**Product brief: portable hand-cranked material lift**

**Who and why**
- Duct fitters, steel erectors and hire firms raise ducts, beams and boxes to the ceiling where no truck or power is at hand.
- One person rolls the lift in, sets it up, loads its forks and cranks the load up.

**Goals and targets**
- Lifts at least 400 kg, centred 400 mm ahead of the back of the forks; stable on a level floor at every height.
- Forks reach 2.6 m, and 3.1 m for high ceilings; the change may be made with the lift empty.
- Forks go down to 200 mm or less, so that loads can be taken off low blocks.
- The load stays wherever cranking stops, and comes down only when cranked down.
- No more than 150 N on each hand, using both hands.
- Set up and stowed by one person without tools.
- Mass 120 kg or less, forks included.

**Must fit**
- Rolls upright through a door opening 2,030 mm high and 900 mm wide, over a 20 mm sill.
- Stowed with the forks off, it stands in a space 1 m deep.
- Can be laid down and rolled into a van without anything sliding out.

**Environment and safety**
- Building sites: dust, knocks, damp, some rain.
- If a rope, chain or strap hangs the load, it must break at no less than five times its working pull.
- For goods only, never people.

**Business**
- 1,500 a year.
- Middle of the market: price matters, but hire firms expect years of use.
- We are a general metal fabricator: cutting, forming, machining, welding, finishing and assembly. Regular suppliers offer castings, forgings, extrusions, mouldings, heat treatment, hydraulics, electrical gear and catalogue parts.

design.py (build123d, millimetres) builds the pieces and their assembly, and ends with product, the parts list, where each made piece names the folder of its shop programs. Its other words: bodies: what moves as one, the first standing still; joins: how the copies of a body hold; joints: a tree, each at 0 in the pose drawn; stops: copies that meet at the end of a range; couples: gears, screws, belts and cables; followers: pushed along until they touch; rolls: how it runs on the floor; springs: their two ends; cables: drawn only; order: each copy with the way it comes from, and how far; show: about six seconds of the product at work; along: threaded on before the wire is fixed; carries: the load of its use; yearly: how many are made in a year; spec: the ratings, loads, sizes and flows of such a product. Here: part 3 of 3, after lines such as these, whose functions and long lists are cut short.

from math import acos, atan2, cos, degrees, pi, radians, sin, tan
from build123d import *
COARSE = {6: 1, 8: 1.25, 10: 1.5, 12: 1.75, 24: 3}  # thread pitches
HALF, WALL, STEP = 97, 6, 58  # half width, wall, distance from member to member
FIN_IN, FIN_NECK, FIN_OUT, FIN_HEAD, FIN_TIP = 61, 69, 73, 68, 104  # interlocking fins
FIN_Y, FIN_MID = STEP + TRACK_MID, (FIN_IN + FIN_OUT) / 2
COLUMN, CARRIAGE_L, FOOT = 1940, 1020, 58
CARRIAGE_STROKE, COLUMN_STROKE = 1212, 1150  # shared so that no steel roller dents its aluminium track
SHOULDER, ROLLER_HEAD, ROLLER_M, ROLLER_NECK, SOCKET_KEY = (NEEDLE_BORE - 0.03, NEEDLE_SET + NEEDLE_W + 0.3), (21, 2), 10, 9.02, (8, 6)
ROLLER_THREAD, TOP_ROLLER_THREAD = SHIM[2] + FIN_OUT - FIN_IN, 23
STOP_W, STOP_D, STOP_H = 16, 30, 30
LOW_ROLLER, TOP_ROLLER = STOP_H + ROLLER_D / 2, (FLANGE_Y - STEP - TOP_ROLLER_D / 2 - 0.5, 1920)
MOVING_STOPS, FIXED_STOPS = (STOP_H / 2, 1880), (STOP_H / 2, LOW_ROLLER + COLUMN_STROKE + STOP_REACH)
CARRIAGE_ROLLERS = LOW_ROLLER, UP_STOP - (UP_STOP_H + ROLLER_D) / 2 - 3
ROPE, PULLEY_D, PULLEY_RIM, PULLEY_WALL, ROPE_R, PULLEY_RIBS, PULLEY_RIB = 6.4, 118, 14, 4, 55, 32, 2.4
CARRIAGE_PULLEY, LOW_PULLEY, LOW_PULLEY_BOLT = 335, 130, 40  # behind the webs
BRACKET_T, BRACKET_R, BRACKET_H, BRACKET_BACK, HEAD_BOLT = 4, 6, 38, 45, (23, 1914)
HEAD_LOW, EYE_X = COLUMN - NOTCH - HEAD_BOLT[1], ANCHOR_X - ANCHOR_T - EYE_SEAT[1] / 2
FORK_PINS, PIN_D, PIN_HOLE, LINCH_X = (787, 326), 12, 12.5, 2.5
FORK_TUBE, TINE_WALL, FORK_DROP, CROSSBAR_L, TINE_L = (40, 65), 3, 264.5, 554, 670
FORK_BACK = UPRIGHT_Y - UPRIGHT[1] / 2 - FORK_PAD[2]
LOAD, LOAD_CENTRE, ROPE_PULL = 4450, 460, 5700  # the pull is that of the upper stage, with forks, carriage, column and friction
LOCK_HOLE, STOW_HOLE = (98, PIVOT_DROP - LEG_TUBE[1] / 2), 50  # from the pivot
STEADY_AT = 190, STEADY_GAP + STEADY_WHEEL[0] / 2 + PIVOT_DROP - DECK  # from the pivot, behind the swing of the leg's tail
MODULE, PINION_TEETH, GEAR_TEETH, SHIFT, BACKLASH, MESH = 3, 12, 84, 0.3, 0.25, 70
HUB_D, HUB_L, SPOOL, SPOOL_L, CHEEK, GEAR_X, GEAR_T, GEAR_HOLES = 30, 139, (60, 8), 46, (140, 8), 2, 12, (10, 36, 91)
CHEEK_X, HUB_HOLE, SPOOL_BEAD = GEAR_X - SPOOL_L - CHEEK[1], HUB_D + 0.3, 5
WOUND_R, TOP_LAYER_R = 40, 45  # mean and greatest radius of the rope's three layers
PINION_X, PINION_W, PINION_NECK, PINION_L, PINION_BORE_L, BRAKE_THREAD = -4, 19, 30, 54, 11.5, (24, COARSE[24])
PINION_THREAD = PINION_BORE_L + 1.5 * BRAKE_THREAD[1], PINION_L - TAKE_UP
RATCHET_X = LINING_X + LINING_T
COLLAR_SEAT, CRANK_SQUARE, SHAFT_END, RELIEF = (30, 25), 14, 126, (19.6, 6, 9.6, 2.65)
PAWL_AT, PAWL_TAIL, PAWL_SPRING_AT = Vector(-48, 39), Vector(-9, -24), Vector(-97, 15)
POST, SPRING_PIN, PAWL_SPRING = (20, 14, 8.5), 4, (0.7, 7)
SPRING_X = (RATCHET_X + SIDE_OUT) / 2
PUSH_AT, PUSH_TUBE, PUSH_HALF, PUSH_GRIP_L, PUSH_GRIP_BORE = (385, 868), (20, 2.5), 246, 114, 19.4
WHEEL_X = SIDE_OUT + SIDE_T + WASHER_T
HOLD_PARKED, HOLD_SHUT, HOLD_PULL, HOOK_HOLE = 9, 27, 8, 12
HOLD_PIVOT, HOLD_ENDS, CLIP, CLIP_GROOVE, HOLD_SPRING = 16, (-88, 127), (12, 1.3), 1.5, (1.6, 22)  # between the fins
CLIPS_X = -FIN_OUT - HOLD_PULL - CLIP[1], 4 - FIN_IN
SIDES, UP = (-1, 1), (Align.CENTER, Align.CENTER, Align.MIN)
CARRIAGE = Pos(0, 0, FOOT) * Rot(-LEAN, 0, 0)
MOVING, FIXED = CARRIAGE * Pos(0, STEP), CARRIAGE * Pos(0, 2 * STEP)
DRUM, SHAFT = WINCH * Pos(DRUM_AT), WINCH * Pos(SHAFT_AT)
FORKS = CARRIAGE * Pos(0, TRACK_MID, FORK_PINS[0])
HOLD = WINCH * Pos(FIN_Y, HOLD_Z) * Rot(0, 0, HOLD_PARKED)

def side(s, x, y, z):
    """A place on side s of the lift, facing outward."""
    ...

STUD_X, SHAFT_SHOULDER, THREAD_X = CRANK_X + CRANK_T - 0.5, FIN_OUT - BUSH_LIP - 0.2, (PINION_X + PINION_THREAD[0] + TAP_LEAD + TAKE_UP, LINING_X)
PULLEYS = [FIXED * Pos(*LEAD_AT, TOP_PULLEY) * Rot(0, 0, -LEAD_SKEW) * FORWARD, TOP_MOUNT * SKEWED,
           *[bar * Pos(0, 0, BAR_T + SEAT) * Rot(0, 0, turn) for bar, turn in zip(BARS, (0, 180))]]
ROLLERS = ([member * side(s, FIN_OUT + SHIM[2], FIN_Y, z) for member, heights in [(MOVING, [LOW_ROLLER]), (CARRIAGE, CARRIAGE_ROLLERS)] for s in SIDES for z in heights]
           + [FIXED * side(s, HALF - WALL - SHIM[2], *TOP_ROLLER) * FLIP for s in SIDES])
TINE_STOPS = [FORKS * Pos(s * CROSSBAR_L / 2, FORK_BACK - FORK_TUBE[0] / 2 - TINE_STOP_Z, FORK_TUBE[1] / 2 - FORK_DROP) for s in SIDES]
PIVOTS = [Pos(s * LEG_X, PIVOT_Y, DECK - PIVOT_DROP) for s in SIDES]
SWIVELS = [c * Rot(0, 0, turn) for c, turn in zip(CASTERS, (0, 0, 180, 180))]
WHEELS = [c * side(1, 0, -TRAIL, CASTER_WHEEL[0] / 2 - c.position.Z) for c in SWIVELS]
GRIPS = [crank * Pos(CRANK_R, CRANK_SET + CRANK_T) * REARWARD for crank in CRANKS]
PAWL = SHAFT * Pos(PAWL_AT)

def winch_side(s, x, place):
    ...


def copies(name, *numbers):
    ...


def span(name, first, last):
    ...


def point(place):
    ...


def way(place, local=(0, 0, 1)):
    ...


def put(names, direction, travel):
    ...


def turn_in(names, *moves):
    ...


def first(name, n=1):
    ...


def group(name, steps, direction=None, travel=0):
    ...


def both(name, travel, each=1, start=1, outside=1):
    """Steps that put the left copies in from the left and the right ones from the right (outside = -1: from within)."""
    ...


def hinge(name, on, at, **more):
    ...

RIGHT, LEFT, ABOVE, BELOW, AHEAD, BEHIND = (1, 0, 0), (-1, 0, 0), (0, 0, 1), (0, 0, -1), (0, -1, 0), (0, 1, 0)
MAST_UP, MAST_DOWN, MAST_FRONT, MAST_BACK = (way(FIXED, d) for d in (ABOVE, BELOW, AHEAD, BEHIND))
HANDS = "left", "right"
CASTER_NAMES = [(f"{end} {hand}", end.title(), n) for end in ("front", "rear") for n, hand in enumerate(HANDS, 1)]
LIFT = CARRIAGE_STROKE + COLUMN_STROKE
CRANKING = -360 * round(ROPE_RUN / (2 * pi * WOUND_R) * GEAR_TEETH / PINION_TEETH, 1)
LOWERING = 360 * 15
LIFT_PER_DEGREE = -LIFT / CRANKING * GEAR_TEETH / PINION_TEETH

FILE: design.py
FORK_PIN_OUT, LINCH_OUT, LEG_PIN_OUT, TINE_STOP_OUT = 205, CARRIAGE_L - FORK_PINS[0] + 50, 85, 85

def wheel_steps(n):
    """Pulley n with its bearing, bush and guard, built aside."""
    axis, back = way(PULLEYS[n - 1]), way(PULLEYS[n - 1], BELOW)
    return {"group": f"pulley {n}", "steps": [first("Pulley", n), put(copies("Bearing outer ring", n) + copies("Bearing inner ring", n), axis, 25),
                                              put(copies("Pulley bush", n), back, 30), put(copies("Rope guard", n), back, 35)]}


def roller_steps(n):
    kind, bolt_kind, k = ("Guide roller", "Roller bolt", n) if n < 7 else ("Top roller", "Top roller bolt", n - 6)
    out = way(ROLLERS[n - 1])
    return [put(copies("Roller shim", n), out, 40), *group(f"roller {n}", [first(kind, k), put(copies("Needle bearing", n), way(ROLLERS[n - 1], BELOW), 20)], out, 40),
            put(copies(bolt_kind, k), out, 45)]


def runner_steps(n, rollers):
    axis = way(PULLEYS[n + 1])
    return [*[step for k in rollers for step in roller_steps(k)], put(copies("Pulley bar", n), MAST_BACK, 60), put(span("Bar screw", 2 * n - 1, 2 * n), MAST_FRONT, 80),
            wheel_steps(n + 2), put([f"@pulley {n + 2}"], axis, 100), put(copies("Low pulley bolt", n), axis, 50)]


def stop_steps(left, right, direction, travel):
    return [put(copies("Stop block", left, right), direction, travel), put(copies("Stop screw", left), LEFT, 25), put(copies("Stop screw", right), RIGHT, 25)]


def caster_steps(end, n):
    return put([f"{end} caster {part}-{n}" for part in ("top", "fork", "wheel")], BELOW, 40)


BASE_STEPS = [first("Cross beam"), *both("Leg socket", 20), put(copies("Rear arm", 1, 2), ABOVE, 20), put(copies("Tie plate"), ABOVE, 90),
              put(copies("Mast lug", 1, 2), ABOVE, 170), put(span("Stabiliser plate", 1, 4), ABOVE, 90), put(copies("Strut tab", 1, 2), ABOVE, 20),
              put(copies("Rear caster plate", 1, 2), BELOW, 20)]
CARRIAGE_STEPS = [first("Carriage"), *stop_steps(9, 10, MAST_DOWN, 115), *both("Up stop", 20), *both("Up stop screw", 40, 2), *runner_steps(2, range(3, 7)),
                  put(copies("Slot cover"), MAST_FRONT, 60), put(copies("Slot cover screw"), MAST_FRONT, 70), put(copies("Slot cover nut"), MAST_BACK, 60)]
LEAD_AXIS, LEAD_BACK, TOP_AXIS = way(PULLEYS[0]), way(PULLEYS[0], LEFT), way(PULLEYS[1])
LEAD_STEPS = [first("Lead pulley plate"), put(copies("Lead pulley lug"), MAST_BACK, 20), wheel_steps(1), put(["@pulley 1"], LEAD_BACK, 110),
              put(copies("Pulley washer", 1), LEAD_AXIS, 60), put(copies("Lead pulley bolt"), LEAD_AXIS, 100)]
MOVING_STEPS = [first("Moving column"), *runner_steps(1, (1, 2)), put(copies("Top pulley mount"), MAST_BACK, 60), put(span("Mount screw", 5, 8), MAST_FRONT, 70),
                wheel_steps(2), put(["@pulley 2"], MAST_FRONT, 100), put(copies("Pulley washer", 2), TOP_AXIS, 60),
                put(copies("Top pulley bolt"), TOP_AXIS, 110), put(copies("Top pulley nut"), way(PULLEYS[1], BELOW), 50),
                put(copies("Rub pad"), MAST_FRONT, 60), put(copies("Pad screw"), MAST_FRONT, 80), put(copies("Pad nut"), MAST_BACK, 60),
                *group("carriage", CARRIAGE_STEPS, MAST_DOWN, 1030), *stop_steps(5, 7, MAST_DOWN, 40), *stop_steps(6, 8, MAST_UP, 90),
                *group("bracket", [first("Top bracket"), put(copies("Anchor box"), MAST_FRONT, 50),
                                   *group("eye", [first("Anchor sleeve"), put(copies("Rope eye"), RIGHT, 20)], MAST_DOWN, 50)], MAST_UP, 80),
                *both("Top tab", 20), put(copies("Anchor stud"), LEFT, 100), put(copies("Bracket bolt"), LEFT, 35),
                put(copies("Bracket nut", 1), LEFT, 35), put(copies("Bracket nut", 2, 3), RIGHT, 35)]
MAST_STEPS = [first("Fixed column"), {"group": "lead pulley", "steps": LEAD_STEPS}, turn_in(["@lead pulley"], (LEAD_BACK, 36), (MAST_BACK, 80)),
              put(span("Mount screw", 1, 4), MAST_FRONT, 70), *stop_steps(2, 4, MAST_UP, COLUMN - FIXED_STOPS[1] + STOP_H), *roller_steps(7), *roller_steps(8), *both("Top roller washer", 20),
              *both("Top roller nut", 20), *group("moving column", MOVING_STEPS, MAST_DOWN, 1950), *stop_steps(1, 3, MAST_DOWN, 40)]
DRUM_STEPS = [first("Drum hub"), put(copies("Drum gear"), RIGHT, 80), put(copies("Spool"), LEFT, 90), put(copies("Drum cheek"), LEFT, 30), *both("Drum bush", 30)]
ROPE_STEPS = [{"put": copies("Rope coil"), "in_place": "wound"}, put(copies("Rope clamp"), LEFT, 60), put(copies("Clamp screw", 1, 2), LEFT, 60)]
SHAFT_STEPS = [first("Drive shaft"), *[put([name], LEFT, 200) for name in ("Brake collar-1", "Friction washer-2", "Ratchet wheel-1", "Friction washer-1", "Pinion-1", "Pinion spacer-1", "Pinion clip-1")]]
WINCH_STEPS = [first("Winch plate", 2), put(copies("Shaft bush", 2), LEFT, 20), put(copies("Spring pin", 2), LEFT, 25), put(span("Tie rod", 1, 4) + copies("Drum axle"), LEFT, 20),
               put(span("Frame screw", 4, 6), RIGHT, 30), put(copies("Pawl post"), LEFT, 20), *group("pawl", [first("Pawl"), put(copies("Spring pin", 1), RIGHT, 20)], LEFT, 160),
               put(copies("Pawl washer"), LEFT, 20), put(copies("Pawl bolt"), LEFT, 50), put(copies("Pawl nut"), RIGHT, 20), put(copies("Pawl spring"), MAST_DOWN, 20),
               *group("shaft", SHAFT_STEPS, LEFT, 210), *group("drum", DRUM_STEPS, LEFT, 200),
               *group("left plate", [first("Winch plate", 1), put(copies("Shaft bush", 1), RIGHT, 20)], LEFT, 60), put(span("Frame screw", 1, 3), LEFT, 30)]
FORK_STEPS = [first("Fork upright"), put(copies("Upright cap"), MAST_DOWN, 20), *both("Fork lug", 20), put(copies("Fork pad"), MAST_FRONT, 20),
              put(copies("Fork crossbar"), MAST_FRONT, 20), *both("Mitre plate", 20), *both("Tine", 20)]
ORDER = [
    *group("base", BASE_STEPS), caster_steps("Rear", 1), caster_steps("Rear", 2), put(copies("Caster washer", 1, 2), BELOW, 10), put(copies("Caster screw", 1, 2), BELOW, 18),
    put(span("Caster bolt", 9, 14), ABOVE, 90), put(span("Caster nut", 9, 14), BELOW, 16), put(copies("Steady wheel", 1, 2), BELOW, 90), *both("Steady axle", 65),
    *[step for n in (1, 2) for step in group(f"leg {n}", [first("Leg", n), put(copies("Front caster plate", n), BELOW, 60),
      put(copies("Tail wheel", n) + copies("Tail washer", n), BEHIND, 60), put(copies("Tail axle", n), LEFT, 55), caster_steps("Front", n),
      put(span("Caster bolt", 4 * n - 3, 4 * n), ABOVE, 40), *[turn_in(copies("Caster nut", 4 * n - k, 4 * n - k + 2), (BELOW, 16), (out, 60)) for k, out in [(3, LEFT), (2, RIGHT)]]], AHEAD, 160)],
    *both("Leg sleeve", 70), *both("Leg washer", 20), *both("Leg bolt", 90), *both("Leg nut", 25, outside=-1), *both("Leg pin", 90),
    *group("mast", MAST_STEPS, MAST_FRONT, 60), *both("Base bolt", 40, 2), *both("Base nut", 20, 2, outside=-1),
    *group("winch", WINCH_STEPS, MAST_BACK, 50), put(copies("Strut", 1, 2), MAST_BACK, 60), *both("Winch bolt", 40, 2),
    *[turn_in(copies("Winch nut", n), (inward, 20), (along, 150), (MAST_BACK, 300)) for n, inward, along in zip(range(1, 5), (RIGHT, RIGHT, LEFT, LEFT), (MAST_DOWN, MAST_UP) * 2)],
    *both("Strut bolt", 35), *both("Strut nut", 60, outside=-1), *ROPE_STEPS,
    *both("Strap bolt", 40), *both("Strap nut", 35, outside=-1),
    *group("push bar", [first("Push bar"), *both("Push arm", 180)], MAST_BACK, 130), *both("Arm screw", 35, 2),
    *[put(copies("Wheel washer", n), d, 180) for n, d in [(1, LEFT), (3, RIGHT)]], *both("Loading wheel", 180),
    *[put(copies("Wheel washer", n), d, 140) for n, d in [(2, LEFT), (4, RIGHT)]], put(copies("Wheel pin", 1, 2), MAST_UP, 40), *both("Push grip", 120),
    put(copies("Winch cover"), MAST_BACK, 290), *[put(span("Cover screw", n, n + 1), d, 20) for n, d in [(1, MAST_UP), (3, MAST_BACK), (5, MAST_DOWN)]], *both("Crank spacer", 50),
    *[step for n, s in enumerate(SIDES, 1) for step in group(f"crank {n}", [first("Grip spindle", n), put(copies("Crank grip", n), (-s, 0, 0), 110), put(copies("Crank", n), (-s, 0, 0), 20)], (s, 0, 0), 30)],
    *both("Crank washer", 25), *both("Crank nut", 25), put(copies("Hold-down spring"), MAST_BACK, 30),
    *group("hold-down bar", [first("Hold-down pivot"), put(copies("Hold-down rod"), way(HOLD, BEHIND), 40), put(copies("Hold-down handle"), RIGHT, 20),
                             put(copies("Hook collar"), LEFT, 20)], RIGHT, 220),
    put(copies("Pivot clip", 1, 2), MAST_BACK, 30), put(["Canister-1", "Canister cap-1"], MAST_BACK, 20), put(copies("Canister screw", 1, 2), MAST_BACK, 25),
    *group("forks", FORK_STEPS, MAST_UP, 560), put(copies("Fork pin"), LEFT, 210), put(copies("Linch pin"), MAST_UP, 55),
    put(copies("Tine stop", 1, 2), MAST_UP, 90)]


def members(steps):
    return [name for step in steps for name in (members(step["steps"]) if "group" in step else step["put"]) if name[0] != "@"]


SPINNING = {**{f"pulley {n}": [f"Pulley-{n}", f"Bearing outer ring-{n}"] for n in range(1, 5)},
            **{f"roller {n}": [name, f"Needle bearing-{n}"] for n, name in enumerate(span("Guide roller", 1, 6) + span("Top roller", 1, 2), 1)}}
CARRIED = members(CARRIAGE_STEPS)
BODIES = {
    "frame": [],
    "column": [c for c in members(MOVING_STEPS) if c not in CARRIED + sum(SPINNING.values(), [])],
    "carriage": [c for c in CARRIED if c not in sum(SPINNING.values(), [])], **SPINNING,
    "crank": [c for c in members(SHAFT_STEPS) if c != "Ratchet wheel-1"]
    + [f"{name}-{n}" for name in ("Crank", "Crank washer", "Crank nut", "Crank spacer", "Grip spindle") for n in (1, 2)],
    "ratchet": ["Ratchet wheel-1"], "forks": members(FORK_STEPS), "fork pin": ["Fork pin-1"], "linch pin": ["Linch pin-1"], "drum": members(DRUM_STEPS + ROPE_STEPS), "pawl": ["Pawl-1", "Spring pin-1"],
    "hold-down": ["Hold-down pivot-1", "Hold-down rod-1", "Hold-down handle-1", "Hook collar-1", "Pivot clip-1", "Pivot clip-2"],
    **{f"{hand} {body}": [f"{name}-{n}"] for n, hand in enumerate(HANDS, 1) for body, name in [("grip", "Crank grip"), ("pin", "Leg pin"), ("stop", "Tine stop"), ("loading wheel", "Loading wheel"), ("tail wheel", "Tail wheel"), ("steady wheel", "Steady wheel")]},
    **{f"{hand} leg": [f"Leg-{n}", f"Tail axle-{n}", f"Tail washer-{n}", f"Front caster plate-{n}", f"Front caster top-{n}", *span("Caster bolt", 4 * n - 3, 4 * n), *span("Caster nut", 4 * n - 3, 4 * n)] for n, hand in enumerate(HANDS, 1)},
    **{f"{name} {body}": [f"{end} caster {part}-{n}"] for name, end, n in CASTER_NAMES for body, part in [("swivel", "fork"), ("wheel", "wheel")]}}

JOINTS = [
    hinge("crank", "frame", SHAFT, range=[CRANKING, 0], holds_by=["Pawl-1", "Ratchet wheel-1"]),
    # The load screws the pinion in and squeezes the ratchet wheel; cranking backward eases it, and the linings slip on the standing wheel
    hinge("ratchet", "crank", SHAFT * Pos(0, 0, RATCHET_X), holds_by=["Friction washer-2", "Ratchet wheel-1"]),
    hinge("drum", "frame", DRUM), hinge("pawl", "frame", PAWL * Pos(0, 0, RATCHET_X), range=[-1, 12]),
    {"name": "column", "type": "slide", "on": "frame", "moves": "column", "at": point(MOVING), "axis": MAST_UP, "range": [0, COLUMN_STROKE]},
    {"name": "carriage", "type": "slide", "on": "frame", "moves": "carriage", "at": point(CARRIAGE), "axis": MAST_UP, "range": [0, LIFT]},
    {"name": "fork pin", "type": "slide", "on": "carriage", "moves": "fork pin", "at": point(FORKS), "axis": LEFT, "range": [0, FORK_PIN_OUT], "comes_out": True, "after": {"linch pin": LINCH_OUT}},
    {"name": "linch pin", "type": "slide", "on": "fork pin", "moves": "linch pin", "at": point(FORKS * Pos(HALF + LINCH_X, 0)), "axis": MAST_UP, "range": [0, LINCH_OUT], "comes_out": True},
    {"name": "forks", "type": "slide", "on": "carriage", "moves": "forks", "at": point(FORKS), "axis": MAST_UP, "range": [FORK_PINS[1] - FORK_PINS[0], 540],
     "comes_out": True, "after": {"linch pin": LINCH_OUT, "fork pin": FORK_PIN_OUT}, "holds_by": ["Fork pin-1", "Fork lug-1"]},
    *[hinge(f"pulley {n}", on, at) for n, (on, at) in enumerate(zip(("frame", "column", "column", "carriage"), PULLEYS), 1)],
    *[hinge(f"roller {n}", on, at) for n, (on, at) in enumerate(zip(["column"] * 2 + ["carriage"] * 4 + ["frame"] * 2, ROLLERS), 1)],
    # The spring holds the hook's collar against the wall; the turn is held by the hook in either of its holes
    {"name": "hold-down", "type": "turn-slide", "on": "frame", "moves": "hold-down", "at": point(HOLD), "axis": RIGHT,
     "range": {"slide": [0, HOLD_PULL], "turn": [0, HOLD_SHUT - HOLD_PARKED]}, "after": {"hold-down.slide": HOLD_PULL}, "holds_by": ["Hook collar-1", "Fixed column-1"]},
    # One leg is folded at a time; for the second, the base stands on the first one's tail wheel, its own steady wheel and a rear caster
    *[joint for n, (hand, s, pivot) in enumerate(zip(HANDS, SIDES, PIVOTS), 1) for joint in (
        hinge(f"{hand} grip", "crank", GRIPS[n - 1]), hinge(f"{hand} loading wheel", "frame", winch_side(s, WHEEL_X, PUSH_AT)),
        {"name": f"{hand} pin", "type": "slide", "on": "frame", "moves": f"{hand} pin", "at": point(pivot * Pos(0, *LOCK_HOLE)), "axis": (s, 0, 0), "range": [0, LEG_PIN_OUT], "comes_out": True},
        {"name": f"{hand} stop", "type": "slide", "on": "forks", "moves": f"{hand} stop", "at": point(TINE_STOPS[n - 1]), "axis": MAST_UP, "range": [0, TINE_STOP_OUT], "comes_out": True},
        hinge(f"{hand} leg", "frame", pivot * side(-1, 0, 0, 0), range=[0, 90], after={f"{hand} pin": LEG_PIN_OUT}, holds_by=[f"Leg pin-{n}", f"Tail axle-{n}"]),
        hinge(f"{hand} tail wheel", f"{hand} leg", pivot * side(1, 0, *LOCK_HOLE)), hinge(f"{hand} steady wheel", "frame", pivot * side(1, 0, *STEADY_AT)))],
    *[joint for (name, end, n), swivel, axle in zip(CASTER_NAMES, SWIVELS, WHEELS) for joint in (
        hinge(f"{name} swivel", f"{HANDS[n - 1]} leg" if end == "Front" else "frame", swivel), hinge(f"{name} wheel", f"{name} swivel", axle))]]


def wrap(body, n, sense):
    """Half a turn of rope round pulley n."""
    at = PULLEYS[n - 1]
    return [[body, point(turn * Pos(ROPE_R, 0)), way(turn, (0, sense, 0))] for turn in (at * Rot(0, 0, 90 + sense * a) for a in (-90, -45, 0, 45, 90))]


LEAVES = DRUM * Pos(-(SPOOL[0] + ROPE) / 2, 0, CHEEK_X + CHEEK[1] + SPOOL_BEAD + 4.5 * ROPE)
HAULING_PART = [["drum", point(LEAVES), MAST_UP], ["frame", point(LEAVES * Pos(0, 60)), MAST_UP], *wrap("frame", 1, -1), *wrap("column", 3, 1), *wrap("column", 2, -1), *wrap("carriage", 4, 1)]
STANDING_PART = [HAULING_PART[-1], ["column", point(MOVING * Pos(EYE_X, HEAD_BOLT[0], HEAD_BOLT[1] - 45)), MAST_UP]]

WELDS = [("Cross beam-1", other) for other in ["Tie plate-1", *copies("Leg socket", 1, 2), *copies("Rear arm", 1, 2), *copies("Mast lug", 1, 2)]] + [  # MIG fillets
    (f"{a}-{n}", f"{b}-{n}") for n in (1, 2) for a, b in [("Rear arm", "Strut tab"), ("Rear arm", "Rear caster plate"), ("Leg", "Front caster plate"), ("Mitre plate", "Tine")]] + [
    (f"Rear arm-{(n + 1) // 2}", f"Stabiliser plate-{n}") for n in range(1, 5)] + [
    (a, b) for a, others in [("Tie plate-1", copies("Rear arm", 1, 2) + copies("Mast lug", 1, 2)), ("Fork upright-1", copies("Fork lug", 1, 2) + ["Fork pad-1", "Upright cap-1"]),
                             ("Fork crossbar-1", ["Fork pad-1", *copies("Mitre plate", 1, 2)]), ("Top bracket-1", ["Anchor box-1"]), ("Push bar-1", copies("Push arm", 1, 2)),
                             ("Drum hub-1", ["Drum gear-1", "Drum cheek-1"]), ("Spool-1", ["Drum gear-1", "Drum cheek-1"]),
                             ("Hold-down rod-1", ["Hold-down pivot-1", "Hold-down handle-1", "Hook collar-1"]), ("Lead pulley plate-1", ["Lead pulley lug-1"])] for b in others]
PRESSED = [tuple(pair) for pair in SPINNING.values()] + [("Pawl-1", "Spring pin-1"), ("Winch plate-2", "Spring pin-2")] + [
    pair for n in (1, 2) for pair in [(f"Winch plate-{n}", f"Shaft bush-{n}"), ("Drum hub-1", f"Drum bush-{n}"), ("Push bar-1", f"Push grip-{n}"), ("Push bar-1", f"Wheel pin-{n}"),
                                      (f"Leg-{n}", f"Tail axle-{n}"), (f"Leg socket-{n}", f"Steady axle-{n}")]]

S235, S355, C45, ALUMINIUM, ACETAL, FREE_CUTTING = "mild steel S235", "structural steel S355", "steel C45", "aluminium 6061-T6", "acetal (POM)", "free-cutting steel 11SMnPb30"
BLUE, ZINC, BLACK = "#0a62b0 paint", "zinc steel", "black plastic"
MADE = {
    (ALUMINIUM, "aluminium"): ["Fixed column", "Moving column", "Carriage", "Stop block", "Up stop"],
    (S355, BLUE): ["Fork upright", "Upright cap", "Fork lug", "Fork pad", "Fork crossbar", "Mitre plate", "Tine", "Cross beam", "Rear arm", "Tie plate", "Mast lug",
                   "Stabiliser plate", "Strut tab", "Leg socket", "Rear caster plate", "Leg", "Front caster plate", "Winch plate", "Push bar", "Push arm", "Hold-down rod", "Top bracket"],
    (S235, BLUE): ["Anchor box", "Top tab", "Winch cover", "Hold-down pivot", "Hold-down handle", "Hook collar"],
    (S235, ZINC): ["Rope guard", "Slot cover", "Tie rod", "Crank spacer", "Pinion spacer"],
    (S355, ZINC): ["Top pulley mount", "Lead pulley plate", "Lead pulley lug", "Pulley bar", "Strut", "Leg sleeve", "Drum hub", "Spool", "Drum cheek", "Rope clamp", "Crank", "Grip spindle"],
    (FREE_CUTTING, ZINC): ["Pulley bush", "Anchor sleeve", "Tail axle", "Steady axle", "Pawl post"],
    (C45, "blackened steel"): ["Drum axle", "Brake collar"], ("alloy steel 42CrMo4", "blackened steel"): ["Ratchet wheel", "Pawl"],
    ("alloy steel 42CrMo4", ZINC): ["Drive shaft", "Drum gear", "Guide roller", "Top roller"],
    ("case-hardening steel 16MnCr5", "blackened steel"): ["Pinion", "Roller bolt", "Top roller bolt"],
    ("stainless steel 304", "stainless steel"): ["Pawl spring", "Hold-down spring"],
    (ACETAL, "#b9b9b9 plastic"): ["Rub pad"],
    ("bakelite", "#5a3c28 plastic"): ["Friction washer"],
    ("PA6-GF30", BLACK): ["Pulley"], ("bakelite", BLACK): ["Crank grip"], ("TPE", "black rubber"): ["Push grip"]}

STANDARD = {
    "ISO4017 M12x55": ["Top pulley bolt"], "ISO4017 M12x40": ["Lead pulley bolt"], "ISO4017 M12x35": ["Base bolt"], "ISO4017 M12x30": ["Bracket bolt"], "ISO4017 M12x80": ["Leg bolt"],
    "ISO4017 M10x35": ["Winch bolt"], "ISO4017 M10x25": ["Strut bolt", "Arm screw"], "ISO4017 M10x20": ["Frame screw"],
    "ISO4017 M8x40": ["Pawl bolt"], "ISO4017 M8x35": ["Strap bolt"], "ISO4017 M8x25": ["Caster bolt"], "ISO4017 M8x16": ["Caster screw"],
    "ISO7040 M12": ["Top pulley nut", "Bracket nut", "Base nut", "Leg nut", "Crank nut"], "ISO7040 M10": ["Strut nut", "Winch nut", "Pad nut", "Top roller nut"], "ISO7040 M8": ["Caster nut", "Strap nut", "Pawl nut", "Slot cover nut"],
    "ISO10642 M10x20": ["Bar screw"], "ISO10642 M8x20": ["Stop screw"], "ISO10642 M8x25": ["Up stop screw"], "ISO7380 M10x16": ["Mount screw"], "ISO7380 M10x25": ["Pad screw"], "ISO7380 M8x16": ["Slot cover screw"],
    "ISO7380 M6x20": ["Clamp screw"], "ISO7380 M6x12": ["Cover screw"], "ISO7380 M6x16": ["Canister screw"], "ROD M12x90": ["Anchor stud"], "DIN6799 12": ["Pivot clip"],
    "ISO7089 M20": ["Wheel washer", "Tail washer"], "ISO7089 M12": ["Pulley washer", "Leg washer", "Crank washer"], "ISO7089 M10": ["Top roller washer"], "ISO7089 M8": ["Pawl washer", "Caster washer"]}
UNITS = {  # what it is, material, finish, grams
    "Front caster top": ("swivel caster 100 x 50, 125 high, 320 kg", "steel", ZINC, 500), "Front caster fork": ("swivel caster 100 x 50, 125 high, 320 kg", "steel", ZINC, 650),
    "Front caster wheel": ("swivel caster 100 x 50, 125 high, 320 kg", "PA6", "#38393a plastic", 400),
    "Rear caster top": ("swivel caster 100 x 50 with brake, 142 high, 320 kg", "steel", ZINC, 500), "Rear caster fork": ("swivel caster 100 x 50 with brake, 142 high, 320 kg", "steel", ZINC, 750),
    "Rear caster wheel": ("swivel caster 100 x 50 with brake, 142 high, 320 kg", "PA6", "#38393a plastic", 400),
    **{f"Bearing {name} ring": ("sealed double-row roller bearing NUTR 17 X, 17 x 40 x 21, static rating 22 kN", "bearing steel 100Cr6", "steel", 74) for name in ("inner", "outer")},
    "Needle bearing": ("drawn cup needle bearing HK 1612, 16 x 22 x 12, greased, static rating 9.7 kN", "bearing steel 100Cr6", "steel", 12),
    "Roller shim": ("shim washer 10.5 x 30 x 1.5", "steel", ZINC, 7), "Tail wheel": ("plain-bore wheel 60 x 40, bore 20, 150 kg", "PA6", "#38393a plastic", 100),
    "Low pulley bolt": ("button head screw ISO 7380 M12 x 40, grade 10.9", "steel", ZINC, 42), "Pinion clip": ("circlip DIN 471 20", "spring steel", "blackened steel", 1.3),
    "Loading wheel": ("plain-bore wheel 150 x 40, bore 20", "PP", BLACK, 500), "Steady wheel": ("plain-bore wheel 125 x 50, bore 15, 300 kg", "PA6", "#38393a plastic", 350),
    "Shaft bush": ("flanged sintered bush 20 x 26 x 16", "sintered bronze", "bronze", 30), "Drum bush": ("flanged sintered bush 16 x 22 x 25", "sintered bronze", "bronze", 36),
    "Fork pin": ("T-handle hitch pin 12 x 195, grade 10.9", "alloy steel 42CrMo4", ZINC, 220), "Linch pin": ("linch pin 4 x 45", "steel", ZINC, 8),
    "Tine stop": ("T-handle ball detent pin 12 x 78", "alloy steel 42CrMo4", ZINC, 140),
    "Leg pin": ("ball detent pin 12 x 78 with ring", "alloy steel 42CrMo4", ZINC, 85), "Wheel pin": ("slotted spring pin ISO 8752 4 x 32", "spring steel", ZINC, 2),
    "Spring pin": ("grooved pin with neck DIN 1469 4 x 18", "steel", ZINC, 2),
    "Rope eye": ("swaged eye of the 6.4 mm wire rope, with thimble", "steel", "copper", 60), "Rope coil": ("galvanised compacted wire rope 6.4 mm, certified 33 kN", "steel", ZINC, 150),
    "Canister": ("manual canister 45 x 310", "PP", "#d9d9de plastic", 90), "Canister cap": ("manual canister 45 x 310", "PP", "#b8202c plastic", 8)}
PIECES = {
    **{name: {"folder": name.lower().replace(" ", "_").replace("-", "_"), "material": material, "finish": finish} for (material, finish), names in MADE.items() for name in names},
    **{name: {"bought": size, "finish": ZINC} for size, names in STANDARD.items() for name in names},
    **{name: dict(zip(("bought", "material", "finish", "grams"), unit)) for name, unit in UNITS.items()}}


def thread(male, d, pitch, start, end):
    return {"male": male, "d": d, "pitch": pitch, "from": list(start), "to": list(end)}


PIECES["Grip spindle"]["set"] = PIECES["Pulley"]["set"] = PIECES["Pinion clip"]["flexible"] = True

PIECES["Low pulley bolt"]["threads"] = [thread(True, 12, COARSE[12], (0, 0, 0), (0, 0, -LOW_PULLEY_BOLT))]
for name, length in ("Roller bolt", ROLLER_THREAD), ("Top roller bolt", TOP_ROLLER_THREAD):
    PIECES[name]["threads"] = [thread(True, ROLLER_M, COARSE[ROLLER_M], (0, 0, -COARSE[ROLLER_M]), (0, 0, -length))]
PIECES["Drive shaft"]["threads"] = [thread(True, *BRAKE_THREAD, (0, 0, THREAD_X[0]), (0, 0, THREAD_X[1] - RELIEF[1]))]
PIECES["Pinion"]["threads"] = [thread(False, *BRAKE_THREAD, (0, 0, PINION_THREAD[0]), (0, 0, PINION_THREAD[1]))]
for name, heights in ("Moving column", [LOW_ROLLER]), ("Carriage", CARRIAGE_ROLLERS):
    PIECES[name]["threads"] = [thread(False, ROLLER_M, COARSE[ROLLER_M], (s * FIN_OUT, FIN_Y, z), (s * FIN_IN, FIN_Y, z)) for s in SIDES for z in heights]

product = {
    "name": "Telescoping material lift", "yearly": 1500, "pieces": PIECES, "bodies": BODIES, "joints": JOINTS, "order": ORDER,
    "joins": [[*pair, "weld"] for pair in WELDS] + [[*pair, "press"] for pair in PRESSED] + [[f"Grip spindle-{n}", f"Crank-{n}", "stake"] for n in (1, 2)]
    + [[f"Pulley-{n}", f"Bearing outer ring-{n}", "stake"] for n in range(1, 5)] + [["Rope coil-1", "Spool-1", "linked"], ["Rope eye-1", "Anchor sleeve-1", "linked"]],
    "stops": [{"joint": "column", "at": 0, "between": ["Guide roller-1", "Stop block-1"]}, {"joint": "column", "at": COLUMN_STROKE, "between": ["Guide roller-1", "Stop block-2"]},
              {"joint": "carriage", "at": 0, "between": ["Guide roller-3", "Stop block-5"]},
              {"joint": "forks", "at": FORK_PINS[1] - FORK_PINS[0], "between": ["Fork lug-1", "Stop block-9"]},
              *[{"joint": f"{hand} leg", "at": 90, "between": [f"Leg-{n}", f"Leg socket-{n}"]} for n, hand in enumerate(HANDS, 1)]],
    # The forks rise half as far as the rope runs until the carriage meets its stops, then as far; the ratio is the mean
    "couples": [{"follows": "drum", "drive": "crank", "ratio": -PINION_TEETH / GEAR_TEETH, "between": ["Drum gear-1", "Pinion-1"]},
                {"follows": "carriage", "drive": "drum", "ratio": LIFT_PER_DEGREE, "cable": True}],
    "followers": [{"joint": "pawl", "between": ["Pawl-1", "Ratchet wheel-1"], "toward": -1}, {"joint": "column", "between": ["Stop block-6", "Up stop-1"], "toward": -1}],
    "springs": [{"copy": "Pawl spring-1", "from": ["frame", point(SHAFT * Pos(PAWL_SPRING_AT) * Pos(SPRING_PIN / 2, 0, SPRING_X))], "to": ["pawl", point(PAWL * Pos(PAWL_TAIL) * Pos(-SPRING_PIN / 2, 0, SPRING_X))]},
                {"copy": "Hold-down spring-1", "from": ["hold-down", point(HOLD * Pos(0, 0, CLIPS_X[1] + CLIP[1]))], "to": ["frame", point(HOLD * Pos(0, 0, FIN_IN))]}],
    "cables": [{"d": ROPE, "finish": ZINC, "through": part} for part in (HAULING_PART, STANDING_PART)],
    "rolls": {"along": [0, 1, 0], "wheels": [[f"{name} wheel", f"{end} caster wheel-{n}"] for name, end, n in CASTER_NAMES]},
    "carries": [{"on": ["Tine-1", "Tine-2"], "newtons": LOAD}],
    "spec": {"size": [None, 800, 2000], "grams": 118000,
             "work": [{"drive": "crank", "by": "arm", "out": "carriage", "travel": LIFT, "newtons": LOAD},
                      # The hardest cranking: one part of rope lifts the column, from the drum's top layer
                      {"drive": "crank", "by": "arm", "out": "drum", "travel": -CRANKING * PINION_TEETH / GEAR_TEETH, "newtons": ROPE_PULL * TOP_LAYER_R}],
             "loads": [{"on": f"Tine-{n}", "newtons": LOAD / 2, "way": BELOW, "at": point(FORKS * Pos(s * CROSSBAR_L / 2, FORK_BACK - LOAD_CENTRE, FORK_TUBE[1] / 2 - FORK_DROP))}
                       for n, s in enumerate(SIDES, 1)]},
    "show": [{"move": {"roll": 300}, "seconds": 1}, {"move": {"crank": CRANKING}, "seconds": 4.5, "steady": True},
             {"move": {"crank": CRANKING + LOWERING, "ratchet": -LOWERING}, "seconds": 1, "steady": True}]}
